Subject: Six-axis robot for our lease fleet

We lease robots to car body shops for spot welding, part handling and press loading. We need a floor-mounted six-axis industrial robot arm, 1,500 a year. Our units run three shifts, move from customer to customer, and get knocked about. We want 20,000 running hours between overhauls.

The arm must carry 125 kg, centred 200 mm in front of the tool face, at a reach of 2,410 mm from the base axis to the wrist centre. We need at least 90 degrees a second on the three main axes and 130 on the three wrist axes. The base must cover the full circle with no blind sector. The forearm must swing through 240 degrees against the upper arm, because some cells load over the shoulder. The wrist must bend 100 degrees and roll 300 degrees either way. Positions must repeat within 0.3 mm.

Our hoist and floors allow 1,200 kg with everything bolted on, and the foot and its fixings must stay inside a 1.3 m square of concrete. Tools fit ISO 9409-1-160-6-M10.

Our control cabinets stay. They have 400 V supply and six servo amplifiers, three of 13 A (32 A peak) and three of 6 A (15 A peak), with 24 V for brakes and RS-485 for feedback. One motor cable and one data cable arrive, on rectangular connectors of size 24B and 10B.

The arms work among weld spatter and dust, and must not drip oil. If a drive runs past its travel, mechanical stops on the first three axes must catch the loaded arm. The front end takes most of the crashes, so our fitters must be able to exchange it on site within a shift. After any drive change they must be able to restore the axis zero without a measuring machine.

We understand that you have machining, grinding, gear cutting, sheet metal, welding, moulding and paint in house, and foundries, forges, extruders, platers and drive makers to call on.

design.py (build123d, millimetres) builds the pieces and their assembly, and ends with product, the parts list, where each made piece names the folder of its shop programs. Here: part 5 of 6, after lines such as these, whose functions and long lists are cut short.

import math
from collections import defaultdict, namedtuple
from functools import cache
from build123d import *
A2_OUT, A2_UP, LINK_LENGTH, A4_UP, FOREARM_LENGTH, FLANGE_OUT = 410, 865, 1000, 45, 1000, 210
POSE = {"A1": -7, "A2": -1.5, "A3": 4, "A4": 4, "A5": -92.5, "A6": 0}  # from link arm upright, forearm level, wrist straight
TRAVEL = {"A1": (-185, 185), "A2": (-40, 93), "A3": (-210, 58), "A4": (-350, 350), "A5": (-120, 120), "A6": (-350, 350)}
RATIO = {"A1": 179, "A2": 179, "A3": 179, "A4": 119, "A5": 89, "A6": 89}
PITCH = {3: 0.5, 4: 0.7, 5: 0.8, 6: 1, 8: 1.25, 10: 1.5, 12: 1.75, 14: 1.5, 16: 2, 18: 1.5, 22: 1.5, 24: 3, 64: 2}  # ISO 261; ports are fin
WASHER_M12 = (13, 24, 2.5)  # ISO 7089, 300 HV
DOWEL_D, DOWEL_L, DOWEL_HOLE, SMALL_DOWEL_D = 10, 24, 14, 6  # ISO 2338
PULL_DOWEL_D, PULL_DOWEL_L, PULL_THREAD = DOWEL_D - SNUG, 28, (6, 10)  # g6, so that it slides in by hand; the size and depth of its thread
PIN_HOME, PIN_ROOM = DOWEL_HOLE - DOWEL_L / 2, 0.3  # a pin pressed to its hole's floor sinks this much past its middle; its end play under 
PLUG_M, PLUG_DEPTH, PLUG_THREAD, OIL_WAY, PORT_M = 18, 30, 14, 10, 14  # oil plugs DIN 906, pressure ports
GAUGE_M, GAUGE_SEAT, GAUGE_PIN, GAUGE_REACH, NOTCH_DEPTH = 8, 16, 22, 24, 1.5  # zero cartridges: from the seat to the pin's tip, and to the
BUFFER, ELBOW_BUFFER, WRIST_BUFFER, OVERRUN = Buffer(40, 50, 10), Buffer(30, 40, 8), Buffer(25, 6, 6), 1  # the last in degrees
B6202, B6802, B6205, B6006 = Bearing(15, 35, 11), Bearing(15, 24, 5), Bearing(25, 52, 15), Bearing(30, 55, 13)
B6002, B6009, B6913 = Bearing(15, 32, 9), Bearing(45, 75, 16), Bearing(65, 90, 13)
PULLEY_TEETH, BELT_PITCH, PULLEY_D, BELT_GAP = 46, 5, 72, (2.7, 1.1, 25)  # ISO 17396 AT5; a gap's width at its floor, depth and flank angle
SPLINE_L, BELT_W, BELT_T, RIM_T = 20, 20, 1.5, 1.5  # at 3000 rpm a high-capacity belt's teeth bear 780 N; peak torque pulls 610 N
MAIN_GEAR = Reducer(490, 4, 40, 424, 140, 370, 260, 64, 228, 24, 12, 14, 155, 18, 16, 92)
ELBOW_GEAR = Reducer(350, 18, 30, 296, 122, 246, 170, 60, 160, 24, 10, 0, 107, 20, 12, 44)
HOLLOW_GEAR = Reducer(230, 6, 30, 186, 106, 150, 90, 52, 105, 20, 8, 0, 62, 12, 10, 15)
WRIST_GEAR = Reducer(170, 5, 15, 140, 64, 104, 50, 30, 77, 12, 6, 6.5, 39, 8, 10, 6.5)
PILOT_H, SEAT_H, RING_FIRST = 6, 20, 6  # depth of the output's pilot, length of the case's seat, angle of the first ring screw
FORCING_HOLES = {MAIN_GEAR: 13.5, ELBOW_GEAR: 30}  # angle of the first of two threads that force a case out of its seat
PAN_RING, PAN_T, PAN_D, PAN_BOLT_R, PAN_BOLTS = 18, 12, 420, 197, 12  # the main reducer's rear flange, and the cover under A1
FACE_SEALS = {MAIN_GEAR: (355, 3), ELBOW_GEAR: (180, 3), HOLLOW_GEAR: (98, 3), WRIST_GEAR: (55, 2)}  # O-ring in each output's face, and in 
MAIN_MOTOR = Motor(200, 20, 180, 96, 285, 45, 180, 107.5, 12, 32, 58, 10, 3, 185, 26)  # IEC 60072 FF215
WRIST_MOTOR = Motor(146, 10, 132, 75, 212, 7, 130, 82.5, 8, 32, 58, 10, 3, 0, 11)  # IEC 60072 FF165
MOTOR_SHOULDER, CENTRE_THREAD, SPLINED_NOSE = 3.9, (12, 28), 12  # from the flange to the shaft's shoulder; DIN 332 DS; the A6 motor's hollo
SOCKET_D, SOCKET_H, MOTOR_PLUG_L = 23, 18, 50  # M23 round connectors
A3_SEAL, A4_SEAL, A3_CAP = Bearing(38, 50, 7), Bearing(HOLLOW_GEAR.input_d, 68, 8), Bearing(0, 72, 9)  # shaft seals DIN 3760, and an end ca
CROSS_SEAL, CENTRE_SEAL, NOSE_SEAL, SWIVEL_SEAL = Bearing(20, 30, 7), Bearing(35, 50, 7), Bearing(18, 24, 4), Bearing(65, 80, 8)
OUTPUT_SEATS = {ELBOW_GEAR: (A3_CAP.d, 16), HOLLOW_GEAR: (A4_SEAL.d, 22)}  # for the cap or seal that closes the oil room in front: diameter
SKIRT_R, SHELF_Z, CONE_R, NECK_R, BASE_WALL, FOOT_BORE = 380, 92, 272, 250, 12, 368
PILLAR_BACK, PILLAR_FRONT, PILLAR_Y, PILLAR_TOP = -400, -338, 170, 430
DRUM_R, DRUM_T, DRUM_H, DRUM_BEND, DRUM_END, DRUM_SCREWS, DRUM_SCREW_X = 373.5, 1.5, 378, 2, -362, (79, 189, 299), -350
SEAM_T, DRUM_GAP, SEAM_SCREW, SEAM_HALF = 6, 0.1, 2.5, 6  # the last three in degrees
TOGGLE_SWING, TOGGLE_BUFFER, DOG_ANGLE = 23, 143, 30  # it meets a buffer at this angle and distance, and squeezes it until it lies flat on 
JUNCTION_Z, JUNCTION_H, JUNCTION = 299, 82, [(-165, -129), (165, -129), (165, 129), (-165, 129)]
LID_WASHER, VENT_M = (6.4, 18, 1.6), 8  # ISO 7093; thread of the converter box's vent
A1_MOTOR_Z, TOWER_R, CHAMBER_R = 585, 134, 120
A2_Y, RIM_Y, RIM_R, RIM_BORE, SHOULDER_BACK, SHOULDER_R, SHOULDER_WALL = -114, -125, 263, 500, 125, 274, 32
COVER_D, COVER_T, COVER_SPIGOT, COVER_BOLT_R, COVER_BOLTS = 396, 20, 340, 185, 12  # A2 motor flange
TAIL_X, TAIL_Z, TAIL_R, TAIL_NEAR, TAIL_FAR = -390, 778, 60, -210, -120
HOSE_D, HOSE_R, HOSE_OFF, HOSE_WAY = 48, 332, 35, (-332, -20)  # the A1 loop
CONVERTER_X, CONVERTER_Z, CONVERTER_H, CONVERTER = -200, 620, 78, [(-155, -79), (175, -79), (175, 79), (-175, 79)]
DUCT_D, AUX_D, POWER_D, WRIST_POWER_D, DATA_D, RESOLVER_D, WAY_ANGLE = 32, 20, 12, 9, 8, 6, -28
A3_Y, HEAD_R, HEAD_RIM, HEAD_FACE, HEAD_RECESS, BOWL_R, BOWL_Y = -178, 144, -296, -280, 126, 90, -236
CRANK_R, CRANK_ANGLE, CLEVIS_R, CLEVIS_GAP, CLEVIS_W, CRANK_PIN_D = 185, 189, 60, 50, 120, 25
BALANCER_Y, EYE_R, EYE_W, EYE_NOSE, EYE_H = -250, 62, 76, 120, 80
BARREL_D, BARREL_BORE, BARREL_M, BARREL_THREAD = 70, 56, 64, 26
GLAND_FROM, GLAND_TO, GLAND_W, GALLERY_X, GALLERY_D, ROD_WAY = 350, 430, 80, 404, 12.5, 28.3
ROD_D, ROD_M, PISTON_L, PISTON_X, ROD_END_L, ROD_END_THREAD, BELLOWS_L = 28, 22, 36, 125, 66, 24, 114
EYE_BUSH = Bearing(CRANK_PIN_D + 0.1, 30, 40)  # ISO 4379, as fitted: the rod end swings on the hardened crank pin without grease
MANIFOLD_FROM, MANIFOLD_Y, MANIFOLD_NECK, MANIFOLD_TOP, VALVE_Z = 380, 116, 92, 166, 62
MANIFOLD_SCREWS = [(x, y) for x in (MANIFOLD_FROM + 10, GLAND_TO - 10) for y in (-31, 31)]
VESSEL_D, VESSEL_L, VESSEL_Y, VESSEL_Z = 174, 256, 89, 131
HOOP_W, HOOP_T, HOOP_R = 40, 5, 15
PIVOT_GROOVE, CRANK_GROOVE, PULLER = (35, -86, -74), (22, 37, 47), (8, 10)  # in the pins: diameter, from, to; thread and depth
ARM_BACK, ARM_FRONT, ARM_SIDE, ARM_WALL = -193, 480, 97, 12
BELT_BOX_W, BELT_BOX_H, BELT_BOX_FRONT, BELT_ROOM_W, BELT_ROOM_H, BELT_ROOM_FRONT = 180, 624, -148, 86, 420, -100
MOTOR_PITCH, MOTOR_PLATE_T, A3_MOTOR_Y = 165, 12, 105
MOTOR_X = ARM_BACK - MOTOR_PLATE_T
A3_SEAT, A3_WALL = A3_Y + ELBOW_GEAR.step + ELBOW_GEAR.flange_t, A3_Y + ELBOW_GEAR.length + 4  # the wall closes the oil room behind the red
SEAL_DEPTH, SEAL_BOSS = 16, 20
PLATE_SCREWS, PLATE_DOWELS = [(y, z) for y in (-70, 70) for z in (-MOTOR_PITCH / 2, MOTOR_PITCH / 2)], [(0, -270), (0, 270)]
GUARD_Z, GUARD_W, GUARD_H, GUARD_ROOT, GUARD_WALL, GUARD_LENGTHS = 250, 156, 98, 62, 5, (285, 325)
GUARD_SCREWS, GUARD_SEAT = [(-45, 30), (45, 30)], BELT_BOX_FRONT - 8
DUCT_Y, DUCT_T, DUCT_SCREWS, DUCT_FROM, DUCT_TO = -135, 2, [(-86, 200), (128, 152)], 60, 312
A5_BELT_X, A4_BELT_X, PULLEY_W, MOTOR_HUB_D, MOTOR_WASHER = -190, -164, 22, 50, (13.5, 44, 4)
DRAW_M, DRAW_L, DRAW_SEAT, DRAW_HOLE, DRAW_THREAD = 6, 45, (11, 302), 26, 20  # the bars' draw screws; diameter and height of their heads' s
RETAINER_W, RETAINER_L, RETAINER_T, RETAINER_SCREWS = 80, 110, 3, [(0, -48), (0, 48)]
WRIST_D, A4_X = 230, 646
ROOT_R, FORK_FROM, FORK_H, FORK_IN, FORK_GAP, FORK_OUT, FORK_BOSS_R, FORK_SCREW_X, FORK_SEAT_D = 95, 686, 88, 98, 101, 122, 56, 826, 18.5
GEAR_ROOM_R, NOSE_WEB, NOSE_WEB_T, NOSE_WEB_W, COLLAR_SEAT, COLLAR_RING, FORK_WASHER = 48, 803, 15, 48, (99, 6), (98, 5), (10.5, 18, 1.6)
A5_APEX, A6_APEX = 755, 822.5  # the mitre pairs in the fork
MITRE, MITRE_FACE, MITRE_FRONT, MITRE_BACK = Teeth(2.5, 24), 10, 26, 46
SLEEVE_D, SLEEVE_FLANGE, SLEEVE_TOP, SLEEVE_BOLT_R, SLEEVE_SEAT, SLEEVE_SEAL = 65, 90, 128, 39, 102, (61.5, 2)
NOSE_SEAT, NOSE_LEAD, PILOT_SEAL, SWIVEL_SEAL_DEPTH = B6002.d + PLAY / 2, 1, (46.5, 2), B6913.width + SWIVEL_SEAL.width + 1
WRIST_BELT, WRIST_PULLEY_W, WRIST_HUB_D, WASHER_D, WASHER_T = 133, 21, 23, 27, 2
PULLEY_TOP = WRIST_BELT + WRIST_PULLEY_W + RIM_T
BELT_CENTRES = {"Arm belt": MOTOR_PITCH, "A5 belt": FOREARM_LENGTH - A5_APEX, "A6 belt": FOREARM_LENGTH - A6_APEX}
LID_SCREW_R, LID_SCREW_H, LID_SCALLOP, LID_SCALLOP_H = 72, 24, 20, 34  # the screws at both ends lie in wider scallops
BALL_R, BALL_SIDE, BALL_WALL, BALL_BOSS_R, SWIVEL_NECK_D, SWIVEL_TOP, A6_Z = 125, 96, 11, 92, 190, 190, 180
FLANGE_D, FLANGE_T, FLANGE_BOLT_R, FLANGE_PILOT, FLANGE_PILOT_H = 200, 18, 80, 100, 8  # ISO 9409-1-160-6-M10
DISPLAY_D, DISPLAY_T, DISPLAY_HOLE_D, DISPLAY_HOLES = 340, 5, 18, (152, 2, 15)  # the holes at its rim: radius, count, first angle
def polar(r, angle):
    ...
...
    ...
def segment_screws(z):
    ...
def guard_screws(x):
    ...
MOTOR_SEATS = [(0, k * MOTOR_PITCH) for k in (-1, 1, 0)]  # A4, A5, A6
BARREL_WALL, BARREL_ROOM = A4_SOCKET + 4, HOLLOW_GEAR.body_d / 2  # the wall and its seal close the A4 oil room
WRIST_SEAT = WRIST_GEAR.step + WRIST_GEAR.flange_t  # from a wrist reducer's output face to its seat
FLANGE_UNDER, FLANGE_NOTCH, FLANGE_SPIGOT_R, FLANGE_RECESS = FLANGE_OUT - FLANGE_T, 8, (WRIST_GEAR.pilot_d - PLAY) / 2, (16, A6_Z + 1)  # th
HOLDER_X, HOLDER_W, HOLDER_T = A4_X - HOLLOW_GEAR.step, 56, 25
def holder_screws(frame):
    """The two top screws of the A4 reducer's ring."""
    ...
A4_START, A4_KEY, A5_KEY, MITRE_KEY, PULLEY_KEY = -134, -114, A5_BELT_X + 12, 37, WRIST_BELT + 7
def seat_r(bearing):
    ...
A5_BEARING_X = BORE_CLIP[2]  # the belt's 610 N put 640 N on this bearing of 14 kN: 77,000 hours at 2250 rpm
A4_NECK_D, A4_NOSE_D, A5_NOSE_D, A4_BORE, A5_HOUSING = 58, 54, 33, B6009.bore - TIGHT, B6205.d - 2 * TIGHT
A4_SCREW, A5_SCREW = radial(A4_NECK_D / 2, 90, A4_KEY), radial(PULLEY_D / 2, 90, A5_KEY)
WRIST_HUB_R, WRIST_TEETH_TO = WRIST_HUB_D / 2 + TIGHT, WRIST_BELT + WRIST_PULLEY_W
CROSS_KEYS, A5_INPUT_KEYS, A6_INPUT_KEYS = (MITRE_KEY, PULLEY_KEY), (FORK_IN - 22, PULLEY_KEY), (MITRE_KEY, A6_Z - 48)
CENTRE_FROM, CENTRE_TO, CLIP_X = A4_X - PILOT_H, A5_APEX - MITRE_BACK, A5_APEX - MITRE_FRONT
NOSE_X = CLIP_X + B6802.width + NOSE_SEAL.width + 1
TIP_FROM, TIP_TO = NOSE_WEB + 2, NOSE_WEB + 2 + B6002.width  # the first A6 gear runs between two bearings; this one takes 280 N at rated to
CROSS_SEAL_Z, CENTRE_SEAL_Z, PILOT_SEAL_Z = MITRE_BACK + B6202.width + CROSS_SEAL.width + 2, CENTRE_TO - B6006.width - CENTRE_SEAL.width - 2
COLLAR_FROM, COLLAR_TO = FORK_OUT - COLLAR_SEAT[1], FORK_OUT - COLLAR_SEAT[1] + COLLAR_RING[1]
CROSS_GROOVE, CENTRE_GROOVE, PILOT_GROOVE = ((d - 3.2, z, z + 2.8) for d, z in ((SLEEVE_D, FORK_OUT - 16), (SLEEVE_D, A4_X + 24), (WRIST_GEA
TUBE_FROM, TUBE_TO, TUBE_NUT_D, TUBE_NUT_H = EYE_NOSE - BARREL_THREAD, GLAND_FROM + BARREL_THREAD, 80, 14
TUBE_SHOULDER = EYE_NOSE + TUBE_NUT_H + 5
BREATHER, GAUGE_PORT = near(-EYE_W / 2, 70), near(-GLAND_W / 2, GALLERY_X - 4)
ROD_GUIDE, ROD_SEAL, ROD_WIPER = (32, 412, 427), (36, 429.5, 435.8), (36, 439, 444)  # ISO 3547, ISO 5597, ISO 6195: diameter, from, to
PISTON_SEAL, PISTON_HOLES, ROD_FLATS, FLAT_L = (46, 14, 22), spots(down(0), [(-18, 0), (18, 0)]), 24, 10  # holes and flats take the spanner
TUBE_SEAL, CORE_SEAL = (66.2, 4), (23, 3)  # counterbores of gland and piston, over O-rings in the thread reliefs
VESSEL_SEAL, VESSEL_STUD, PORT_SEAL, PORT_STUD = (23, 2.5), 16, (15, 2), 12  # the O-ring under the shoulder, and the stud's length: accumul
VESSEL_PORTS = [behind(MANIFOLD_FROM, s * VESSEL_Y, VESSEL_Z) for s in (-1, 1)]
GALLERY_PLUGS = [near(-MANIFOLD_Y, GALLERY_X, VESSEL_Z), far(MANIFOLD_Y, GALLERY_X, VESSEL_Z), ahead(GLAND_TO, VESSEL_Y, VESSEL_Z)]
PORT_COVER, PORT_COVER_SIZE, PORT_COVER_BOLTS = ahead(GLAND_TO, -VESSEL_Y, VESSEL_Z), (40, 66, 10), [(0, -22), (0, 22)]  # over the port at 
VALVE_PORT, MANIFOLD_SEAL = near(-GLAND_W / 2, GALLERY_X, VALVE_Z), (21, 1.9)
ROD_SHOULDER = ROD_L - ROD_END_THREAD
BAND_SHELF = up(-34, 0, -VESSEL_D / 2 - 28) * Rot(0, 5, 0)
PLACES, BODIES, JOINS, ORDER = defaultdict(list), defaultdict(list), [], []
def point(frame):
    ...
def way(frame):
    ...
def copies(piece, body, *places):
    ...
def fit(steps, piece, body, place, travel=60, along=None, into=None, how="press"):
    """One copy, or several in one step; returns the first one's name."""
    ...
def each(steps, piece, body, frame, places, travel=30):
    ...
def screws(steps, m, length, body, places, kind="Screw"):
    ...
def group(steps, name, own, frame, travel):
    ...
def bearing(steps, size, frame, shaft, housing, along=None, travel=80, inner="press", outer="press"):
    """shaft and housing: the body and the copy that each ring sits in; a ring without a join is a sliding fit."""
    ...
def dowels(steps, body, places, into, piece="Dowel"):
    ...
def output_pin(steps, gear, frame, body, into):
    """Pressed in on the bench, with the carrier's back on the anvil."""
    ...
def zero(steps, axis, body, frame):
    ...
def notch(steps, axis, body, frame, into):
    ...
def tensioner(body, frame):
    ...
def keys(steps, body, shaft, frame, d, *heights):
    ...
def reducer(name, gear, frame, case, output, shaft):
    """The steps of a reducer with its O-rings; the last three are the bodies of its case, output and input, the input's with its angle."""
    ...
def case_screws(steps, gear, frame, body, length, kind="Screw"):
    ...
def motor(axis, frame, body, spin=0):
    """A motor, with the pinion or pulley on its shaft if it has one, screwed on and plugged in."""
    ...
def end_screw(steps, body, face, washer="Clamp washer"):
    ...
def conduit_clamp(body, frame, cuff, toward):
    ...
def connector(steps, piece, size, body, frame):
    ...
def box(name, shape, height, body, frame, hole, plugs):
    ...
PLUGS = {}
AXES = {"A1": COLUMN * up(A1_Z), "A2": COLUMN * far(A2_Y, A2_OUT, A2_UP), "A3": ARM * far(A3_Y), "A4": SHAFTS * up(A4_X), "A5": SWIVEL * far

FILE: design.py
def forearm():
    face, output = ARM * near(A3_Y), LINK * ELBOW * up(-A3_Y)
    gear = reducer("Elbow", ELBOW_GEAR, output, "forearm", "link arm", ("A3 rotor", -POSE["A3"]))
    PLACES["Elbow reducer case"][0] = face
    output_pin(gear, ELBOW_GEAR, output, "link arm", "Elbow reducer output-1")
    fit(gear, "A3 end cap", "link arm", output * down(A3_CAP.width - OUTPUT_SEATS[ELBOW_GEAR][1]), 30, output, "Elbow reducer output-1")
    steps = []
    fit(steps, "Forearm", "forearm", ARM)
    fit(steps, "A3 shaft seal", "forearm", ARM * near(A3_WALL + SEAL_DEPTH), 150, into="Forearm-1")
    group(steps, "A3 reducer", gear, face, 140)
    case_screws(steps, ELBOW_GEAR, face, "forearm", 50)
    each(steps, "Oil plug", "forearm", ARM, ARM_OIL, 15)
    notch(steps, "A3", "forearm", ARM, "Forearm-1")
    screws(steps, 8, 10, "forearm", [ARM * place for place in SIDE_SCREWS], "Button screw")
    fit(steps, "Duct clip", "forearm", ARM * DUCT_CLIP, 15)
    group(ORDER, "forearm", steps, AXES["A3"], 120)
    fit(ORDER, "Washer M12", "link arm", output_ring(LINK * ELBOW * up(-HEAD_FACE), ELBOW_GEAR), 30)
    screws(ORDER, 12, 120, "link arm", output_ring(LINK * ELBOW * up(WASHER_M12[2] - HEAD_FACE), ELBOW_GEAR))
    rear, inner = SHAFTS * down(0), SHAFTS * Rot(0, 0, POSE["A4"])
    steps = []
    shaft = fit(steps, "A4 shaft", "A4 shaft", SHAFTS)
    bearing(steps, 6009, SHAFTS * up(BELT_ROOM_FRONT), ("A4 shaft", shaft), ("forearm", "Forearm-1"), rear, outer=None)
    fit(steps, "Bearing retainer", "forearm", ARM * BELT_FLOOR, 40)
    keys(steps, "A4 shaft", shaft, SHAFTS, B6009.bore, A4_KEY)
    own = []
    pulley = fit(own, "A4 shaft pulley", "A4 shaft", SHAFTS, into=shaft)
    fit(own, "A4 rim", "A4 shaft", SHAFTS * up(A4_BELT_X + PULLEY_W), 50, into=pulley)
    bearing(own, 6205, SHAFTS * up(A5_BEARING_X), ("A5 shaft", "A5 shaft-1"), ("A4 shaft", pulley), rear)
    fit(own, "Bore circlip", "A4 shaft", SHAFTS * down(A5_BEARING_X), 15, into=pulley, how="snap")
    group(steps, "A4 shaft pulley", own, rear, 40)
    screws(steps, 5, 5, "A4 shaft", SHAFTS * A4_SCREW * up(seat_r(B6009) + 5 - A4_NECK_D / 2), "Set screw")
    shaft = fit(steps, "A5 shaft", "A5 shaft", inner, 720)  # from the front, against a mandrel under the inner ring
    keys(steps, "A5 shaft", shaft, inner, B6205.bore, A5_KEY)
    own = []
    pulley = fit(own, "A5 shaft pulley", "A5 shaft", inner, into=shaft)
    fit(own, "Motor rim", "A5 shaft", inner * up(A5_BELT_X + PULLEY_W), 15, into=pulley)
    fit(steps, "Arm belt", "forearm", SHAFTS * up(A4_BELT_X + (PULLEY_W - BELT_W) / 2) * Rot(0, 0, -90), 60, rear)
    group(steps, "A5 shaft pulley", own, rear, 40)
    screws(steps, 5, 12, "A5 shaft", inner * A5_SCREW * up(seat_r(B6205) + 12 - PULLEY_D / 2), "Set screw")
    group(ORDER, "drive tubes", steps, rear, 720)
    screws(ORDER, 5, 12, "forearm", spots(ARM * BELT_FLOOR * up(RETAINER_T), RETAINER_SCREWS), "Button screw")
    fit(ORDER, "Arm belt", "forearm", SHAFTS * up(A5_BELT_X + (PULLEY_W - BELT_W) / 2) * Rot(0, 0, 90), 70, rear)
    for seat, head in zip(BAR_SEATS, DRAW_SEATS):
        fit(ORDER, "Tension bar", "forearm", ARM * seat, 30)
        screws(ORDER, DRAW_M, DRAW_L, "forearm", ARM * head)
    lower, upper = spots(ARM * behind(ARM_BACK, 0, A4_UP), PLATE_DOWELS)
    dowels(ORDER, "forearm", [lower], "Forearm-1")
    dowels(ORDER, "forearm", [upper * Rot(0, 0, 90)], "Forearm-1", "Diamond pin")
    fit(ORDER, "Motor plate", "forearm", ARM * behind(ARM_BACK, 0, A4_UP), 30)
    screws(ORDER, 8, 25, "forearm", spots(ARM * behind(MOTOR_X, 0, A4_UP), PLATE_SCREWS))
    for axis, seat in zip(("A4", "A5", "A6"), MOTOR_SEATS):  # each belt is led on to its motor's pulley through the open middle seat
        motor(axis, SHAFTS * up(MOTOR_X, *seat), "forearm", POSE["A4"])
    each(ORDER, "Oil plug", "forearm", ARM, BELT_PORTS, 15)
    fit(ORDER, "A6 shaft", "A6 rotor", inner, 740)
    fit(ORDER, "Upper guard", "forearm", ARM * up(A4_UP + GUARD_Z, MOTOR_X) * Rot(0, 0, 180), 80)
    fit(ORDER, "Lower guard", "forearm", ARM * up(A4_UP - GUARD_Z, MOTOR_X) * Rot(0, 180, 0), 80)
    screws(ORDER, 8, 60, "forearm", [ARM * place for place in guard_screws(GUARD_SEAT)])
    motor("A3", ARM * near(A3_MOTOR_Y), "forearm")


def sealed_sleeve(steps, name, seal, lip, outer_seal, groove, frame):
    """A sleeve with its lip seal and O-ring, slid over the shaft; lip: the seal's back, looking toward the oil."""
    own = []
    sleeve = fit(own, name, "fork", frame)
    fit(own, seal, "fork", frame * lip, 30, into=sleeve)
    fit(own, outer_seal, "fork", frame * up(sum(groove[1:]) / 2), 90, frame * lip)
    group(steps, sleeve.lower().replace("-", " "), own, frame, 120)
    return sleeve


def centre_cartridge(steps):
    """The two inner wrist shafts with their mitre gears."""
    axis, own = FORK * ahead(0), []
    rear = axis * down(0)
    outer = fit(own, "A5 wrist shaft", "A5 shaft", axis)
    fit(own, "Shaft bush", "A5 shaft", axis, 90, rear, outer)
    bearing(own, "6006 2RS", axis * up(CENTRE_FROM), ("A5 shaft", outer), ("fork", "Centre sleeve-1"), rear, 280)
    sealed_sleeve(own, "Centre sleeve", "Centre shaft seal", up(CENTRE_SEAL_Z), "Sleeve O-ring", CENTRE_GROOVE, axis)
    bearing(own, 6006, axis * up(CENTRE_TO - B6006.width), ("A5 shaft", outer), ("fork", "Centre sleeve-1"))
    keys(own, "A5 shaft", outer, axis, B6006.bore, A5_APEX - MITRE_KEY)
    fit(own, "Hollow mitre gear", "A5 shaft", axis * down(A5_APEX), 40, axis, outer)
    fit(own, "Circlip", "A5 shaft", axis * up(CLIP_X), 20, into=outer, how="snap")
    inner = fit(own, "A6 wrist shaft", "A6 rotor", axis, 340)
    bearing(own, 6802, axis * up(CLIP_X), ("A6 rotor", inner), ("A5 shaft", outer))
    fit(own, "Gear spacer", "A6 rotor", axis, 90, into=inner, how="glue")  # retaining compound seals its bore
    fit(own, "Nose shaft seal", "A5 shaft", axis * up(NOSE_X - NOSE_SEAL.width), 90, into=outer)
    keys(own, "A6 rotor", inner, axis, B6202.bore, A6_APEX - MITRE_KEY)
    fit(own, "Mitre gear", "A6 rotor", axis * down(A6_APEX), 40, axis, inner)
    fit(own, "Nose spacer", "A6 rotor", axis, 30)
    bearing(own, 6002, axis * up(TIP_FROM), ("A6 rotor", inner), ("fork", "Fork-1"), outer=None)
    end_screw(own, "A6 rotor", axis * up(TIP_TO), "Nose washer")
    group(steps, "centre cartridge", own, rear, 190)


def cross_cartridge(body, frame, spin):
    """A mitre gear on a shaft in two bearings, pushed into the fork from the side."""
    own, turning, inward = [], frame * Rot(0, 0, spin), frame * down(0)
    shaft = fit(own, "Cross shaft", body, turning)
    sleeve = shaft.replace("shaft", "sleeve")
    bearing(own, 6202, frame * up(MITRE_BACK), (body, shaft), ("fork", sleeve), inward)
    sealed_sleeve(own, "Cross sleeve", "Cross shaft seal", down(CROSS_SEAL_Z), "Sleeve O-ring", CROSS_GROOVE, frame)
    bearing(own, "6202 2RS", frame * up(SLEEVE_TOP - B6202.width), (body, shaft), ("fork", sleeve))
    keys(own, body, shaft, turning, B6202.bore, *CROSS_KEYS)
    fit(own, "Mitre gear", body, turning, 30, inward, shaft)
    end_screw(own, body, frame * down(MITRE_FRONT))
    group(ORDER, f"{body} cartridge", own, frame, 120)
    screws(ORDER, 5, 16, "fork", ring(frame * up(SLEEVE_TOP), SLEEVE_BOLT_R, 4, 45), "Button screw")
    return body, shaft, turning


def wrist_belt(belt, side, driver, driven):
    """driver and driven: body, shaft and frame. The driver has the rims; its end screw clamps the outer one, which comes off for a new belt."""
    rimmed_pulley(*driver)
    fit(ORDER, "Wrist pulley", driven[0], driven[2], 40, into=driven[1])
    fit(ORDER, belt, "fork", side * up(WRIST_BELT + (WRIST_PULLEY_W - BELT_W) / 2), 30)
    fit(ORDER, "Wrist rim", driver[0], side * up(WRIST_TEETH_TO), 10)
    for body, _, frame in (driver, driven):
        end_screw(ORDER, body, frame * up(PULLEY_TOP))


def rimmed_pulley(body, shaft, frame):
    own = []
    pulley = fit(own, "Wrist pulley", body, frame, into=shaft)
    fit(own, "Wrist rim", body, frame * down(WRIST_BELT), 15, into=pulley)
    group(ORDER, f"{body} pulley", own, frame, 40)


def wrist():
    half_pitch, output = 180 / MITRE.count, FORK * ahead(A4_X)
    fit(ORDER, "Wrist barrel", "forearm", SHAFTS, 60)
    fit(ORDER, "A4 shaft seal", "forearm", SHAFTS * up(BARREL_WALL), 120, into="Wrist barrel-1")
    steps = reducer("Hollow", HOLLOW_GEAR, output, "forearm", "fork", ("A4 shaft", -POSE["A4"]))
    PLACES["Hollow reducer case"][0] = AXES["A4"]
    fit(steps, "A4 shaft seal", "fork", output * down(A4_SEAL.width - OUTPUT_SEATS[HOLLOW_GEAR][1]), 30, output, "Hollow reducer output-1")
    output_pin(steps, HOLLOW_GEAR, output, "fork", "Hollow reducer output-1")
    group(ORDER, "A4 reducer", steps, SHAFTS, 130)
    heads = case_ring(SHAFTS * up(HOLDER_X), HOLLOW_GEAR)
    screws(ORDER, 8, 180, "forearm", heads[:4] + heads[6:])  # with the fork on, A4 is turned to reach them above and below it
    fit(ORDER, "Cartridge holder", "forearm", SHAFTS, 30)
    screws(ORDER, 8, 200, "forearm", holder_screws(SHAFTS * up(HOLDER_X + HOLDER_T)))
    each(ORDER, "Small oil plug", "forearm", SHAFTS, BARREL_OIL, 15)
    each(ORDER, "Oil plug", "forearm", AXES["A4"], A4_FILLER, 15)
    steps = []
    fit(steps, "Fork", "fork", FORK)
    centre_cartridge(steps)
    notch(steps, "A4", "fork", FORK, "Fork-1")
    each(steps, "Oil plug", "fork", FORK, FORK_OIL, 15)
    group(ORDER, "fork", steps, SHAFTS, 290)
    fit(ORDER, "Fork washer", "fork", output_ring(FORK * ahead(FORK_SCREW_X), HOLLOW_GEAR), 300)
    screws(ORDER, 10, 200, "fork", output_ring(FORK * ahead(FORK_SCREW_X + FORK_WASHER[2]), HOLLOW_GEAR))
    each(ORDER, "Wrist buffer", "fork", FORK, WRIST_BUFFERS, 30)
    # the swivel housing with both its reducers
    turning = SWIVEL * Rot(0, 0, half_pitch)
    a6 = reducer("Wrist", WRIST_GEAR, AXES["A6"], "swivel", "flange", ("A6 input", half_pitch))
    own = []
    shaft = fit(own, "A6 input shaft", "A6 input", turning, into="Wrist reducer input-1")
    bearing(own, 6202, SWIVEL * up(MITRE_BACK), ("A6 input", shaft), ("swivel", "Swivel housing-1"), SWIVEL * down(0), outer=None)
    keys(own, "A6 input", shaft, turning, B6202.bore, *A6_INPUT_KEYS)
    group(a6, "A6 input", own, SWIVEL * down(0), 70)
    end_screw(a6, "A6 input", SWIVEL * up(A6_Z - PILOT_H))
    drive = FORK * far(0, FOREARM_LENGTH)
    a5 = reducer("Wrist", WRIST_GEAR, drive * up(FORK_IN), "swivel", "fork", ("A5 input", 0))
    PLACES["Wrist reducer case"][1] = AXES["A5"]
    steps = []
    fit(steps, "Swivel housing", "swivel", SWIVEL)
    for axis, own in (("A6", a6), ("A5", a5)):
        dowels(steps, "swivel", case_dowel(AXES[axis] * up(-WRIST_SEAT - PIN_HOME)), "Swivel housing-1", "Small diamond pin")
        group(steps, f"{axis} reducer", own, AXES[axis], 180)
        case_screws(steps, WRIST_GEAR, AXES[axis], "swivel", 20)
        if axis == "A6":  # its gear comes in through the A5 seat
            for piece, place in (("Mitre gear", turning), ("Clamp washer", SWIVEL * down(MITRE_FRONT)), ("Button screw M5x12", SWIVEL * down(MITRE_FRONT - WASHER_T))):
                steps.append({"put": copies(piece, "A6 input", place), "path": [[-30 * v for v in way(SWIVEL)], [150 * v for v in way(AXES["A5"])]]})
            JOINS.append(["Mitre gear-2", shaft, "press"])
    fit(steps, "Swivel shaft seal", "swivel", SWIVEL * far(SWIVEL_SEAL_DEPTH - SWIVEL_SEAL.width - BALL_SIDE), 30, SWIVEL * near(0), "Swivel housing-1")
    bearing(steps, 61913, SWIVEL * near(B6913.width - BALL_SIDE), ("fork", "Cross sleeve-3"), ("swivel", "Swivel housing-1"), inner="glue")  # low-strength retaining compound, so that the cartridge can be drawn
    each(steps, "Small oil plug", "swivel", SWIVEL, SWIVEL_OIL, 15)
    fit(steps, "Oil plug", "swivel", SWIVEL * SWIVEL_DRAIN, 15)
    notch(steps, "A5", "swivel", SWIVEL, "Swivel housing-1")
    group(ORDER, "swivel", steps, SHAFTS, 230)
    # the cross drives and their belts
    fit(ORDER, "Pull dowel", "fork", output_dowel(drive * up(FORK_IN - DOWEL_L / 2), WRIST_GEAR), 40)  # captive under the pilot sleeve's collar; drawn out by its thread to free the swivel
    own = []
    shaft = fit(own, "A5 input shaft", "A5 input", drive, into="Wrist reducer input-2")
    sleeve = sealed_sleeve(own, "Pilot sleeve", "Cross shaft seal", down(PILOT_SEAL_Z), "Pilot O-ring", PILOT_GROOVE, drive)
    bearing(own, "6202 2RS", drive * up(SLEEVE_TOP - B6202.width), ("A5 input", shaft), ("fork", sleeve))
    keys(own, "A5 input", shaft, drive, B6202.bore, *A5_INPUT_KEYS)
    group(ORDER, "A5 input", own, drive, 90)
    screws(ORDER, 10, 45, "fork", output_ring(drive * up(COLLAR_TO), WRIST_GEAR))
    spins = (half_pitch, half_pitch, -90 - POSE["A5"])
    a5_cross, a6_cross, idler = [cross_cartridge(body, FORK * frame, spin) for body, frame, spin in zip(("A5 cross", "A6 cross", "A6 idler"), CARTRIDGES, spins)]
    wrist_belt("A5 belt", FORK * CARTRIDGES[0], a5_cross, ("A5 input", shaft, drive))
    wrist_belt("A6 belt", FORK * CARTRIDGES[1], a6_cross, idler)
    for side in (FORK * near(-FORK_OUT), FORK * far(FORK_OUT)):
        tensioner("fork", side * TENSIONER)
        fit(ORDER, "Belt cover", "fork", side, 50)
        screws(ORDER, 5, 35, "fork", spots(side * up(LID_SCREW_H), LID_SCREWS))
    steps = []
    flange = fit(steps, "Tool flange", "flange", HAND)
    dowels(steps, "flange", output_dowel(HAND * down(A6_Z + PIN_HOME), WRIST_GEAR), flange, "Diamond pin")
    group(ORDER, "tool flange", steps, HAND, 30)
    screws(ORDER, 10, 30, "flange", output_ring(HAND * up(FLANGE_UNDER), WRIST_GEAR))
    for axis, body, frame in (("A4", "forearm", SHAFTS), ("A5", "fork", FORK), ("A6", "swivel", SWIVEL)):
        zero(ORDER, axis, body, frame)
    fit(ORDER, "Display disc", "flange", HAND * up(FLANGE_OUT), 20)
    screws(ORDER, 10, 20, "flange", ring(HAND * up(FLANGE_OUT + DISPLAY_T), FLANGE_BOLT_R, 6, 30), "Button screw")


BAND = BALANCER * Pos(238, -VESSEL_Y, VESSEL_Z)

def counterbalance():
    axis, side, rod = BALANCER * ahead(0), BALANCER * near(0), BALANCER * ahead(SPAN.length - ROD_END_L - ROD_SHOULDER)
    steps, barrel, piston, gland, manifold = [], [], [], [], []
    fit(steps, "Cylinder eye", "cylinder", BALANCER)
    bearing(steps, "GE40", side, ("column", "Pivot pin-1"), ("cylinder", "Cylinder eye-1"))
    fit(steps, "Slide pad", "cylinder", [BALANCER * seat for seat in SLIDE_SEATS], 15, into="Cylinder eye-1")
    fit(steps, "Pivot spacer", "column", side, 30, side * down(0))
    fit(steps, "Breather", "cylinder", BALANCER * BREATHER, 15)
    fit(barrel, "Cylinder tube", "cylinder", axis)
    fit(barrel, "Tube nut", "cylinder", axis * down(EYE_NOSE + TUBE_NUT_H), 50)
    group(steps, "barrel", barrel, axis, 40)
    fit(steps, "Tube seal", "cylinder", axis * up(GLAND_FROM + TUBE_SEAL[1] / 2), 40)
    fit(piston, "Piston rod", "rod", rod)
    fit(piston, "Core seal", "rod", rod * down(PISTON_L - CORE_SEAL[1] / 2), 45)
    fit(piston, "Piston", "rod", rod, 45, rod * down(0))
    fit(piston, "Piston seal", "rod", rod * up(PISTON_SEAL[1]), 30, rod * down(0))
    group(steps, "piston", piston, axis, 280)
    fit(gland, "Gland", "cylinder", BALANCER)
    fit(gland, "Rod guide", "cylinder", axis * down(ROD_GUIDE[2]), 90, into="Gland-1")
    fit(gland, "Rod seal", "cylinder", axis * down(ROD_SEAL[2]), 30, axis)
    fit(gland, "Rod wiper", "cylinder", axis * up(ROD_WIPER[1]), 15, into="Gland-1")
    group(steps, "gland", gland, axis, 230)
    fit(steps, "Bellows", "cylinder", axis * up(GLAND_TO), 150, into="Gland-1", how="clamp")
    eye = BALANCER * Pos(SPAN.length, 0, 0)
    fit(steps, "Rod end", "rod", eye, 30, axis)
    fit(steps, "Rod end bush", "rod", eye * near(EYE_BUSH.width / 2), 50, into="Rod end-1")
    fit(manifold, "Manifold", "cylinder", BALANCER)
    fit(manifold, "Manifold seal", "cylinder", BALANCER * down(GLAND_W / 2 + MANIFOLD_SEAL[1] / 2, GALLERY_X), 10)
    group(steps, "manifold", manifold, BALANCER, 30)
    screws(steps, 8, 140, "cylinder", spots(BALANCER * up(MANIFOLD_TOP), MANIFOLD_SCREWS))
    fit(steps, "Pressure switch", "cylinder", BALANCER * GALLERY_PLUGS[0], 15)
    fit(steps, "Port plug", "cylinder", BALANCER * GALLERY_PLUGS[1], 15)
    fit(steps, "Rupture disc", "cylinder", BALANCER * GALLERY_PLUGS[2], 15)
    fit(steps, "Manifold seal", "cylinder", BALANCER * PORT_COVER * up(-MANIFOLD_SEAL[1] / 2), 10)
    fit(steps, "Port cover", "cylinder", BALANCER * PORT_COVER, 15)
    screws(steps, 10, 25, "cylinder", spots(BALANCER * PORT_COVER * up(PORT_COVER_SIZE[2]), PORT_COVER_BOLTS), "Bolt")
    for piece, places, seal, (_, cord) in (("Filling valve", [VALVE_PORT], "Port seal", PORT_SEAL), ("Pressure gauge", [GAUGE_PORT], "Port seal", PORT_SEAL),
                                           ("Accumulator", VESSEL_PORTS, "Accumulator seal", VESSEL_SEAL)):
        fit(steps, seal, "cylinder", [BALANCER * place * in_groove(cord) for place in places], 10)
        fit(steps, piece, "cylinder", [BALANCER * place for place in places], 20)
    fit(steps, "Band clip", "cylinder", BAND, 140, axis * down(0), "Accumulator-1", "clamp")
    connector(steps, "Large connector", LARGE_PLUG, "cylinder", BAND * BAND_SHELF)
    fit(steps, "Guard hoop", "cylinder", BALANCER, 200)
    screws(steps, 8, 16, "cylinder", [BALANCER * foot * up(HOOP_T) for foot in HOOP_FEET])
    ORDER.extend([{"group": "counterbalance", "steps": steps}, {"put": ["@counterbalance"], "path": [[-100 * v for v in way(axis)], [0, 0, 25], [0, -500, 0]]}])
    fit(ORDER, "Pivot pin", "column", side, 160)
    screws(ORDER, 10, 40, "column", COLUMN * PIVOT_SCREW * up(PIVOT_GROOVE[0] / 2 + 40 - TAIL_R), "Set screw")
    fit(ORDER, "Eye cap", "cylinder", side, 30, into="Cylinder eye-1")
    fit(ORDER, "Crank pin", "link arm", LINK * near(BALANCER_Y, *CRANK), 130)
    screws(ORDER, 8, 45, "link arm", LINK * CRANK_SCREW * up(CRANK_GROOVE[0] / 2 + 45 - CLEVIS_R), "Set screw")


def covers_and_boxes():
    box("Converter", CONVERTER, CONVERTER_H, "column", COLUMN * CONVERTER_BOX, CONVERTER_WAY, CONVERTER_CONNECTORS)
    box("Junction", JUNCTION, JUNCTION_H, "base", BASE * JUNCTION_BOX, JUNCTION_WAY, JUNCTION_CONNECTORS)
    fit(ORDER, "Air coupling", "base", BASE * JUNCTION_BOX * JUNCTION_SIDE[0], 15)
    fit(ORDER, "Signal socket", "base", [BASE * JUNCTION_BOX * place for place in JUNCTION_SIDE[1:]], 15)
    conduit_clamp("column", COLUMN * COLUMN_CLAMP, "Long cuff", far)
    conduit_clamp("forearm", ARM * ARM_CLAMP, "Short cuff", near)
    fit(ORDER, "Duct cuff", "forearm", ARM * DUCT_BEND, 120, ARM * DUCT_CLIP * behind(0), "Duct clip-1", "clamp")
    fit(ORDER, "Duct cover", "forearm", ARM * near(DUCT_Y), 20)
    screws(ORDER, 6, 10, "forearm", spots(ARM * near(DUCT_Y - DUCT_T), DUCT_SCREWS), "Button screw")
    fit(ORDER, "Seam strip", "base", BASE * up(SHELF_Z), 120, BASE * ahead(0))
    for half in (BASE * up(SHELF_Z), BASE * down(SHELF_Z + DRUM_H)):
        fit(ORDER, "Drum half", "base", half, 500, half * near(0))
        screws(ORDER, 6, 10, "base", [half * near(-PILLAR_Y - DRUM_T, DRUM_SCREW_X, z) for z in DRUM_SCREWS], "Button screw")
        screws(ORDER, 6, 8, "base", [half * radial(DRUM_R + DRUM_T, -SEAM_SCREW, z) for z in DRUM_SCREWS], "Button screw")


def placed(piece, shape):
    return [place * shape for place in PLACES[piece]]


# ================================================================ pieces
ORANGE, BLACK, SLATE, CREAM = "#f4701d paint", "#141416 paint", "#23262e paint", "#d9cfae paint"
CAST, BAR, ALLOY, SHEET = "aluminium A356", "aluminium 6061-T6", "aluminium 7075-T6", "steel DC01"  # the foundry delivers the links in temper T6, which has no step of its own
MILD, C45, TOUGH = "mild steel S235", "steel C45", "alloy steel 42CrMo4"
MADE = [
    ("ductile iron", ORANGE, ["Base"]),
    (CAST, ORANGE, ["Column", "Link arm", "Forearm", "Wrist barrel", "Fork", "Belt cover", "Swivel housing", "Motor flange", "Converter box"]),
    (CAST, BLACK, ["Junction box", "Upper guard", "Lower guard"]),
    (BAR, ORANGE, ["Motor plate", "Clamp half"]),
    (ALLOY, "aluminium", ["A4 motor pulley", "A5 motor pulley", "A4 shaft pulley", "A5 shaft pulley", "Wrist pulley"]),
    (SHEET, BLACK, ["Drum half", "Seam strip", "Junction lid"]),
    (SHEET, SLATE, ["Converter lid"]),
    (SHEET, ORANGE, ["Duct cover"]),
    (SHEET, "zinc steel", ["Motor rim", "A4 rim", "Wrist rim", "Clamp washer", "Bearing retainer"]),
    (MILD, ORANGE, ["Cartridge holder"]),
    (MILD, CREAM, ["Floor plate"]),
    (MILD, BLACK, ["Stop segment", "Trailing stop", "Guard hoop"]),
    ("stainless steel 304", "stainless steel", ["Display disc"]),
    (C45, "steel", ["A4 shaft", "A5 shaft", "Gear spacer", "Centre sleeve", "Cross sleeve", "Pilot sleeve", "Pivot spacer", "Nose spacer"]),
    (C45, "blackened steel", ["Tool flange", "Stop dog", "Notch pin", "Notch post", "Tension bar"]),
    (C45, "zinc steel", ["Port cover"]),
    ("acetal (POM)", "#1c1c1e plastic", ["Slide pad"]),
    (C45, BLACK, ["Cylinder eye", "Cylinder tube", "Gland", "Manifold", "Eye cap"]),
    (TOUGH, "steel", ["A6 shaft", "A5 wrist shaft", "A6 wrist shaft", "Cross shaft", "A5 input shaft", "A6 input shaft", "Pivot pin"]),
    (TOUGH, ORANGE, ["Crank pin"]),
    (TOUGH, "chrome", ["Piston rod"]),
    ("case-hardening steel 16MnCr5", "steel", ["Input pinion"]),
    ("phosphor bronze", "bronze", ["Piston", "Stop bush"]),
    ("ABS", "#26262a plastic", ["Window cover"]),
    ("foam", "black rubber", ["Junction gasket", "Converter gasket"]),
    ("FR4", "green plastic", ["Resolver board"]),
    (BAR, "aluminium", ["Oil pan"]),
]


def threads(places, m, depth, male=False, pitch=None):
    return [{"male": male, "d": m, "pitch": pitch or PITCH[m], "from": point(place), "to": point(place * up(-depth))} for place in places]


def unit(name, finish, grams, material="steel", **more):
    return {"bought": name, "finish": finish, "material": material, "grams": round(grams), **more}


def o_ring(bore, cord):
    return {"bought": f"ORING {bore}x{cord}"}


def stud(m, length):
    return threads([Pos()], m, length, male=True)


def pieces():
    out = {name: {"folder": name.lower().replace(" ", "_"), "material": material, "finish": finish} for material, finish, names in MADE for name in names}
    out["Cylinder tube"]["threads"] = threads([down(TUBE_FROM)], BARREL_M, TUBE_SHOULDER - TUBE_FROM - 4, male=True) + threads([up(TUBE_TO)], BARREL_M, BARREL_THREAD - 4, male=True)
    out["Cylinder eye"]["threads"] = threads([ahead(EYE_NOSE)], BARREL_M, BARREL_THREAD)
    out["Gland"]["threads"] = threads([behind(GLAND_FROM + TUBE_SEAL[1])], BARREL_M, BARREL_THREAD - TUBE_SEAL[1])
    out["Piston"]["threads"] = threads([down(0)], ROD_M, PISTON_L - CORE_SEAL[1])
    out["Piston rod"]["threads"] = threads([down(0)], ROD_M, PISTON_L - 3, male=True) + threads([up(ROD_L)], ROD_M, ROD_END_THREAD - 3, male=True)
    for name, gear, rating, finish in (("Main", MAIN_GEAR, "179:1, 5100 N m", ORANGE), ("Elbow", ELBOW_GEAR, "179:1, 3100 N m", ORANGE),
                                       ("Hollow", HOLLOW_GEAR, "119:1, 1000 N m, hollow shaft", ORANGE), ("Wrist", WRIST_GEAR, "89:1, 650 N m", "steel")):
        sold = f"cycloidal reducer {rating}"
        for part, share in (("case", 0.39), ("output", 0.38), ("input", 0.03), ("disc", 0.06), ("bearing", 0.039)):
            out[f"{name} reducer {part}"] = unit(sold, finish if part in ("case", "output") else "steel", 1000 * gear.kg * share)
        out[f"{name} reducer seal"] = unit(sold, "black rubber", 2 * gear.kg, "rubber FKM")
        out[f"{name} reducer O-ring"] = o_ring(gear.body_d - 5, 3)
        out["Face O-ring" if gear is MAIN_GEAR else f"{name} face O-ring"] = o_ring(*FACE_SEALS[gear])
        if gear is MAIN_GEAR:
            out["Main reducer case"]["threads"] = threads(segment_screws(-gear.step), 10, 20) + threads(ring(PAN_FACE, PAN_BOLT_R, PAN_BOLTS), 6, 12)
        else:
            out[f"{name} reducer output"]["threads"] = threads(output_ring(Pos(), gear), gear.out_m, 23)
        if gear in FORCING_HOLES:
            out[f"{name} reducer case"].setdefault("threads", []).extend(threads(forcing_holes(gear), gear.ring_m, gear.flange_t))
    out["Hollow reducer case"]["threads"] = threads(A4_FILLER, PLUG_M, PLUG_THREAD)
    for name, size, rating in (("Main", MAIN_MOTOR, "6 kW, 26 N m at standstill,"), ("Wrist", WRIST_MOTOR, "2.8 kW, 9 N m at standstill,")):
        sold = f"AC servo motor 400 V {rating} 3000 rpm with 24 V brake, resolver and thermistor, " + ("oil-tight shaft seal, for A2 with a 50 N m brake" if size is MAIN_MOTOR else "shaft keyed or splined")
        for part, finish, share in (("case", "#1e1d1c paint", 0.25), ("stator", "copper", 0.4), ("rotor", "steel", 0.22), ("bearing", "steel", 0.01), ("brake", "steel", 0.09), ("resolver", "steel", 0.015)):
            out[f"{name} motor {part}"] = unit(sold, finish, 1000 * size.kg * share, "aluminium" if part == "case" else "steel")
        out[f"{name} motor case"]["threads"] = threads([socket * up(SOCKET_H) for socket in motor_sockets(size)], SOCKET_D, 12, male=True, pitch=1)
    out["Main motor seal"] = unit(out["Main motor case"]["bought"], "black rubber", 9, "rubber FKM")
    out["Splined motor rotor"] = dict(out["Wrist motor rotor"])
    out["Wrist motor rotor"]["threads"] = threads([up(WRIST_MOTOR.shaft_l)], *CENTRE_THREAD)
    for name, size in (("A3", A3_SEAL), ("A4", A4_SEAL), ("Cross", CROSS_SEAL), ("Centre", CENTRE_SEAL), ("Nose", NOSE_SEAL), ("Swivel", SWIVEL_SEAL)):
        out[f"{name} shaft seal"] = unit(f"radial shaft seal DIN 3760 A {size.bore}x{size.d}x{size.width}", "black rubber", size.d * size.width / 36, "rubber FKM")
    for name, (d, height, m) in (("Buffer", BUFFER), ("Elbow buffer", ELBOW_BUFFER), ("Wrist buffer", WRIST_BUFFER)):
        out[name] = unit(f"polyurethane buffer {d}x{height} with M{m} stud", "#2a2826 plastic", d * d * (height + 15) / 1000, "TPU", threads=stud(m, 1.5 * m))
    for name, centres in BELT_CENTRES.items():
        length = 2 * centres + PULLEY_TEETH * BELT_PITCH
        out[name] = unit(f"toothed belt {BELT_W} AT{BELT_PITCH}-{length:g}, high capacity (GEN III)", "black rubber", 0.07 * length, "rubber")
    for size in (6002, 6202):
        out[f"Inner ring {size}"] = out[f"Outer ring {size}"] = {"bought": f"BEARING {size}"}
    for size, sold, grams in (("6202 2RS", "ball bearing 6202-2RS", 45), (6205, "ball bearing 6205-2RS C3", 130), (6802, "ball bearing 61802-2RS", 7), (6006, "ball bearing 6006", 116),
                              ("6006 2RS", "ball bearing 6006-2RS", 116), (6009, "ball bearing 6009-2RS", 245), (61913, "ball bearing 61913-2RS", 210)):
        out[f"Inner ring {size}"], out[f"Outer ring {size}"] = unit(sold, "steel", 0.3 * grams), unit(sold, "steel", 0.7 * grams)
    out["Inner ring GE40"], out["Outer ring GE40"] = (unit("spherical plain bearing GE 40 FW-2RS, PTFE-lined", "steel", grams) for grams in (360, 180))
    out.update({
        "Motor plug": unit("M23 round plug, keyed, 630 V 30 A", "nickel", 70, "zinc", threads=threads([Pos()], SOCKET_D, 10, pitch=1)),
        "Mitre gear": unit("mitre gear m2.5 z24, hardened and lapped, bore 15", "steel", 190),
        "Hollow mitre gear": unit("mitre gear m2.5 z24, hardened and lapped, bore 30", "steel", 160),
        "Shaft bush": unit("oil-filled sintered bronze bush 19x22.2x16", "bronze", 11, "sintered bronze"),
        "Nose washer": unit("washer DIN 440 R 5.5", "zinc steel", 4), "Fork washer": unit("hardened washer ISO 7092 10", "blackened steel", 2),
        "Motor washer": unit("washer DIN 440 R 13.5", "zinc steel", 43),
        "A3 end cap": unit(f"sealing end cap {A3_CAP.d}x{A3_CAP.width}", "black rubber", 45, "rubber NBR"),
        "Pull dowel": unit(f"dowel pin with internal thread {DOWEL_D} g6 x {PULL_DOWEL_L}, hardened", "steel", 15, threads=threads([up(PULL_DOWEL_L)], *PULL_THREAD)),
        "Diamond pin": unit(f"diamond locating pin {DOWEL_D}x{DOWEL_L}, straight, shank p6, hardened", "steel", 11),
        "Small diamond pin": unit(f"diamond locating pin {SMALL_DOWEL_D}x{DOWEL_L}, straight, shank p6, hardened", "steel", 4),
        "Lid washer": unit("washer ISO 7093 6", "zinc steel", 3),
        "Vent plug": unit(f"membrane vent plug M{VENT_M}, IP67", "#141416 plastic", 2, "PA6", threads=stud(VENT_M, 6)),
        "Key": unit("parallel key DIN 6885 A 5x5x14", "steel", 3),
        "Circlip": unit("circlip DIN 471 30x1.5", "blackened steel", 3, "spring steel", flexible=True),
        "Bore circlip": unit("circlip DIN 472 52x2", "blackened steel", 9, "spring steel", flexible=True),
        "Zero cartridge": unit("gauge cartridge M8 with sprung pin of 5 mm stroke and cap", ORANGE, 20, threads=stud(GAUGE_M, GAUGE_M)),
        "Air coupling": unit("elbow quick coupling M18x1.5", "nickel", 190, "brass", threads=stud(PLUG_M, 8)),
        "Gauge socket": unit("panel socket M18 with brass cap", "brass", 40, "brass", threads=stud(PLUG_M, 8)),
        "Lock nut": unit("lock nut M18x1.5", "brass", 6, "brass", threads=threads([up(4)], PLUG_M, 4)),
        "Signal socket": unit("panel socket M18 with cap", "nickel", 40, "brass", threads=stud(PLUG_M, 8)),
        "Power connector": unit("modular rectangular connector 24B with side-entry hood, 690 V 40 A", BLACK, 480, "aluminium"),
        "Small connector": unit("rectangular connector 10B with side-entry hood, 250 V 10 A", "#9a9a96 paint", 260, "aluminium"),
        "Large connector": unit("rectangular connector 24B with top-entry hood, 500 V 16 A, and a self-closing air contact", "#d8d4c4 paint", 420, "aluminium"),
        "Accumulator": unit("diaphragm accumulator 2.8 l 250 bar, M22x1.5", BLACK, 7500, threads=stud(ROD_M, VESSEL_STUD)),
        "Band clip": unit("band clip 174 with bracket", BLACK, 300, threads=threads(plug_screws(BAND_SHELF, LARGE_PLUG), 4, 4)),
        "Pressure gauge": unit("pressure gauge 63, 0 to 400 bar", "#e4e2dc paint", 200, threads=stud(PORT_M, PORT_STUD)),
        "Pressure switch": unit("pressure switch M14x1.5 with seal and angled plug, opens below 100 bar, bears 400 bar", "zinc steel", 130, threads=stud(PORT_M, 9)),
        "Shoulder motor brake": unit(out["Main motor case"]["bought"], "steel", 3700),
        "Filling valve": unit("filling valve M14x1.5 with cap, 400 bar", "brass", 380, "brass", threads=stud(PORT_M, PORT_STUD)),
        "Rod end": unit("hydraulic rod end, bush seat 30 H7, M22x1.5", "blackened steel", 1100, threads=threads([behind(-ROD_END_L)], ROD_M, ROD_END_THREAD + 3)),
        "Rod end bush": unit("filament-wound bush with PTFE liner ISO 4379 25x30x40, 140 MPa, maintenance-free", "#3a3a36 plastic", 17, "glass-fibre epoxy"),
        "Rod seal": unit("hydraulic rod seal, U-ring 28x36x5.8 with back-up ring, 400 bar", "black rubber", 3, "rubber NBR"),
        "Piston seal": unit("hydraulic piston seal, U-ring 56x46x7.3 with back-up ring, 400 bar", "black rubber", 7, "rubber NBR"),
        "Rod wiper": unit("press-in rod wiper 28x36x5", "black rubber", 4, "rubber NBR"),
        "Rod guide": unit("PTFE-lined bronze bush ISO 3547 28x32x15", "bronze", 22, "phosphor bronze"),
        "Tube nut": unit("slotted lock nut M64x2", BLACK, 190, threads=threads([up(TUBE_NUT_H)], BARREL_M, TUBE_NUT_H)),
        "Bellows": unit("rod bellows 28/60 with worm-drive clip", "black rubber", 170, "rubber NBR"),
        "Grommet": unit("push-in cable grommet 50/46", "black rubber", 5, "rubber EPDM"),
        "Junction cable seal": unit("cable entry plate 63 with strain relief, IP65, 8 cables", "black rubber", 30, "rubber EPDM"),
        "Converter cable seal": unit("cable entry plate 50 with strain relief, IP65, 7 cables", "black rubber", 25, "rubber EPDM"),
        "Long cuff": unit("ribbed conduit sleeve 54, long", "black rubber", 110, "rubber NBR"),
        "Short cuff": unit("ribbed conduit sleeve 54, short", "black rubber", 45, "rubber NBR"),
        "Duct cuff": unit("ribbed bend guard for conduit 32", "black rubber", 30, "rubber NBR"),
        "Duct clip": unit("pipe clip 35 with M8 stud", "zinc steel", 80, threads=stud(8, 10)),
        "Hose clip": unit("pipe clip 50 with M8 stud", "zinc steel", 90, threads=stud(8, 10)),
        "Oil plug": unit("magnetic taper plug DIN 906 M18x1.5", ORANGE, 18, threads=stud(PLUG_M, 11)),
        "Small oil plug": unit("short screw plug M14x1.5 with seal", ORANGE, 24, threads=stud(PORT_M, 9)),
        "Port plug": unit("screw plug M14x1.5 with seal, 400 bar", "brass", 45, "brass", threads=stud(PORT_M, 9)),
        "Rupture disc": unit("rupture disc plug M14x1.5 with seal, 210 bar", "brass", 45, "brass", threads=stud(PORT_M, 9)),
        "Drain elbow": unit("hose elbow M18x1.5 with seal", "zinc steel", 170, threads=stud(PLUG_M, 8)),
        "Earth stud": unit("earth stud M6", "brass", 14, "brass", threads=stud(6, 10)),
        "Tension hub": unit("eccentric tension roller 40x21", "steel", 130), "Tension roller": unit("eccentric tension roller 40x21", "steel", 75),
        "Breather": unit("sintered breather plug M18x1.5", "zinc steel", 60, threads=stud(PLUG_M, 11)),
        "Floor anchor": unit("concrete anchor bolt M20, drawn down to the floor", "zinc steel", 130, hosted=True),
        "Motor O-ring": o_ring(MAIN_MOTOR.seal, 3), "Flange O-ring": o_ring(COVER_SPIGOT - 5, 3), "Sleeve O-ring": o_ring(*SLEEVE_SEAL), "Pilot O-ring": o_ring(*PILOT_SEAL),
        "Tube seal": o_ring(61, 3), "Core seal": o_ring(19.5, 2), "Manifold seal": o_ring(16, 2.5), "Accumulator seal": o_ring(*VESSEL_SEAL), "Port seal": o_ring(*PORT_SEAL),
        "Earth nut": {"bought": "ISO4032 M6"},
        "Dowel": {"bought": f"ISO2338 {DOWEL_D}x{DOWEL_L}"}, "Locating pin": {"bought": "ISO2338 20x70"},
    })
    standards = {"Screw": "ISO4762", "Button screw": "ISO7380", "Set screw": "ISO4026", "Bolt": "ISO4017", "Washer": "ISO7089"}
    for name in PLACES:
        kind, _, size = name.rpartition(" ")
        if kind in standards:
            out[name] = {"bought": f"{standards[kind]} {size}"}
    for name in ("Screw M12x120", "Washer M12", "Screw M10x50", "Screw M5x35", "Screw M8x80", "Screw M8x60", "Screw M8x180", "Screw M8x200", "Button screw M8x10"):  # painted with the arm
        out[name]["finish"] = ORANGE
    for name in ("Button screw M6x16", "Screw M8x20", "Screw M8x35", "Bolt M10x25", "Bolt M24x60", "Washer M24"):
        out[name]["finish"] = "zinc steel"
    return out


# ================================================================ motion
def hinge(name, on, moves, frame, **more):
    return {"name": name, "type": "hinge", "on": on, "moves": moves, "at": point(frame), "axis": way(frame), **more}


def joints():
    chain = ["base", "column", "link arm", "forearm", "fork", "swivel", "flange"]
    out = [hinge(axis, on, moves, AXES[axis], range=[end - POSE[axis] for end in TRAVEL[axis]]) for axis, on, moves in zip(AXES, chain, chain[1:])]
    for body, on, frame in (("A1 rotor", "column", COLUMN * up(A1_MOTOR_Z)), ("A2 rotor", "column", COLUMN * SHOULDER_FAR * up(SHOULDER_BACK + COVER_T)),
                            ("A3 rotor", "forearm", ARM * far(A3_MOTOR_Y)), ("A4 rotor", "forearm", SHAFTS * up(MOTOR_X, *MOTOR_SEATS[0])),
                            ("A5 rotor", "forearm", SHAFTS * up(MOTOR_X, *MOTOR_SEATS[1])), ("A4 shaft", "forearm", SHAFTS * up(BELT_ROOM_FRONT)),
                            ("A5 shaft", "fork", SHAFTS * up(CENTRE_TO)), ("A6 rotor", "fork", SHAFTS * up(CLIP_X)),
                            ("A5 cross", "fork", FORK * CARTRIDGES[0] * up(FORK_OUT)), ("A6 cross", "fork", FORK * CARTRIDGES[1] * up(FORK_OUT)),
                            ("A6 idler", "swivel", FORK * CARTRIDGES[2] * up(FORK_OUT)), ("A5 input", "fork", AXES["A5"]), ("A6 input", "swivel", AXES["A6"])):
        out.append(hinge(body, on, body, frame))
    # The trailing stop hangs by its weight and is moved by the dog
    return out + [hinge("trailing stop", "base", "trailing stop", BASE * TOGGLE * up(13), range=[-TOGGLE_SWING, TOGGLE_SWING], holds_by="load"),
                  hinge("balancer pivot", "column", "cylinder", PIVOT * far(0)),
                  {"name": "balancer stroke", "type": "slide", "on": "cylinder", "moves": "rod", "at": point(BALANCER * ahead(GLAND_TO)), "axis": way(BALANCER * ahead(0)), "range": [-1, 210]}]


def couples():
    """A cycloidal input turns against the output; seen from the output, as at A1 and A5, it makes one turn more. At A3 and A5 the case moves."""
    def geared(follows, axis, name, k, ratio, against="output"):
        return {"follows": follows, "drive": axis, "ratio": ratio, "between": [f"{name} reducer input-{k}", f"{name} reducer {against}-{k}"], "unit": True}

    return [geared("A1 rotor", "A1", "Main", 1, -RATIO["A1"] - 1), geared("A2 rotor", "A2", "Main", 2, -RATIO["A2"]),
            geared("A3 rotor", "A3", "Elbow", 1, RATIO["A3"]), geared("A4 shaft", "A4", "Hollow", 1, -RATIO["A4"]),
            geared("A5 input", "A5", "Wrist", 2, RATIO["A5"] + 1, "case"), geared("A6 input", "A6", "Wrist", 1, -RATIO["A6"]),
            {"follows": "A4 rotor", "drive": "A4 shaft", "between": ["A4 motor pulley-1", "A4 shaft pulley-1"], "belt": "Arm belt-1"},
            {"follows": "A5 cross", "drive": "A5 input", "between": ["Wrist pulley-1", "Wrist pulley-2"], "belt": "A5 belt-1"},
            {"follows": "A5 shaft", "drive": "A5 cross", "ratio": 1, "between": ["Hollow mitre gear-1", "Mitre gear-3"]},
            {"follows": "A5 rotor", "drive": "A5 shaft", "between": ["A5 motor pulley-1", "A5 shaft pulley-1"], "belt": "Arm belt-2"},
            {"follows": "A6 idler", "drive": "A6 input", "ratio": -1, "between": ["Mitre gear-5", "Mitre gear-2"]},
            {"follows": "A6 cross", "drive": "A6 idler", "between": ["Wrist pulley-3", "Wrist pulley-4"], "belt": "A6 belt-1"},
            {"follows": "A6 rotor", "drive": "A6 cross", "ratio": 1, "between": ["Mitre gear-1", "Mitre gear-4"]}]


def drives():
    """Rated and peak torque: the lesser of the reducer's rating and the motor's torque times the ratio at 85 % efficiency."""
    # Weight and payload ask up to 6400 N m of A2. Filled to 120 bar, the counterbalance pulls 22 to 25 kN and leaves about 3300 N m at most for the drive.
    table = [("A1", "Main", 1, 3950, 9800, 100, None), ("A2", "Main", 2, 3950, 9800, 100, None), ("A3", "Main", 3, 3100, 7750, 100, None),
             ("A4", "Wrist", 1, 900, 2250, 150, None), ("A5", "Wrist", 2, 640, 1600, 150, "A4"), ("A6", "Wrist", 3, 640, 1600, 200, "A4")]
    return [{"joint": axis, "by": [f"{name} motor stator-{k}", "Splined motor rotor-1" if axis == "A6" else f"{name} motor rotor-{k}"],
             "rated": rated, "peak": peak, "speed": speed, "brake": True, **({"with": other} if other else {})}
            for axis, name, k, rated, peak, speed, other in table]


# ================================================================ cables
def through(body, frame, *points):
    """Points of a cable on one body, each a place and a heading in the frame."""
    return [[body, point(frame * Pos(*p[:3])), way(frame * Plane((0, 0, 0), z_dir=p[3:]).location)] for p in points]


def cable(d, *runs, finish="black rubber"):
    return {"d": d, "finish": finish, "through": [p for run in runs for p in run]}


def strand(route, across):
    """One cable of a bundle: it keeps its place in the bundle's section all along the route."""
    out, before = [], Vector(route[0][2])
    side = Plane((0, 0, 0), z_dir=before).x_dir
    for body, at, heading in route:
        now = Vector(heading)
        side, before = side - (before + now) * side.dot(now) / (1 + before.dot(now)), now
        out.append([body, point(Pos(Vector(at) + side * across[0] + now.cross(side) * across[1])), heading])
    return out


def round_base(body, frame, z, sense, *angles):
    return through(body, frame, *[(*polar(HOSE_R, a), z, *polar(sense, a + 90), 0) for a in angles])


def into_plug(axis, k):
    return through("column" if axis in ("A1", "A2") else "forearm", PLUGS[axis][k], (0, 0, MOTOR_PLUG_L, 0, 0, -1))


# Each cable's place in the section of the A1 hose, of the arm's conduits, of the tool's supply line, and of the boxes' ways
IN_HOSE = {"aux": (0, 0), "data": polar(16, 310), **{axis: polar(16.5, 52 * k) for k, axis in enumerate(POSE)}}
IN_CONDUIT = {"A3": [(0, 8.5), (0, -1.5)], "A4": [(-9, -1), (-9.5, 7.5)], "A5": [(9, -1), (9.5, 7.5)], "A6": [(0, -10), (8, -9)]}
IN_SUPPLY = [(4, 0), (-3, 3.5), (-3, -3.5)]
IN_BOX_WAY = {"data": (0, 0), **{axis: polar(13, 60 * k) for k, axis in enumerate(POSE)}}
IN_POWER_WAY = {name: (1.3 * x, 1.3 * y) for name, (x, y) in IN_HOSE.items()}
POWER_SIZES = {"aux": AUX_D, "data": DATA_D, **{axis: POWER_D if axis < "A4" else WRIST_POWER_D for axis in POSE}}
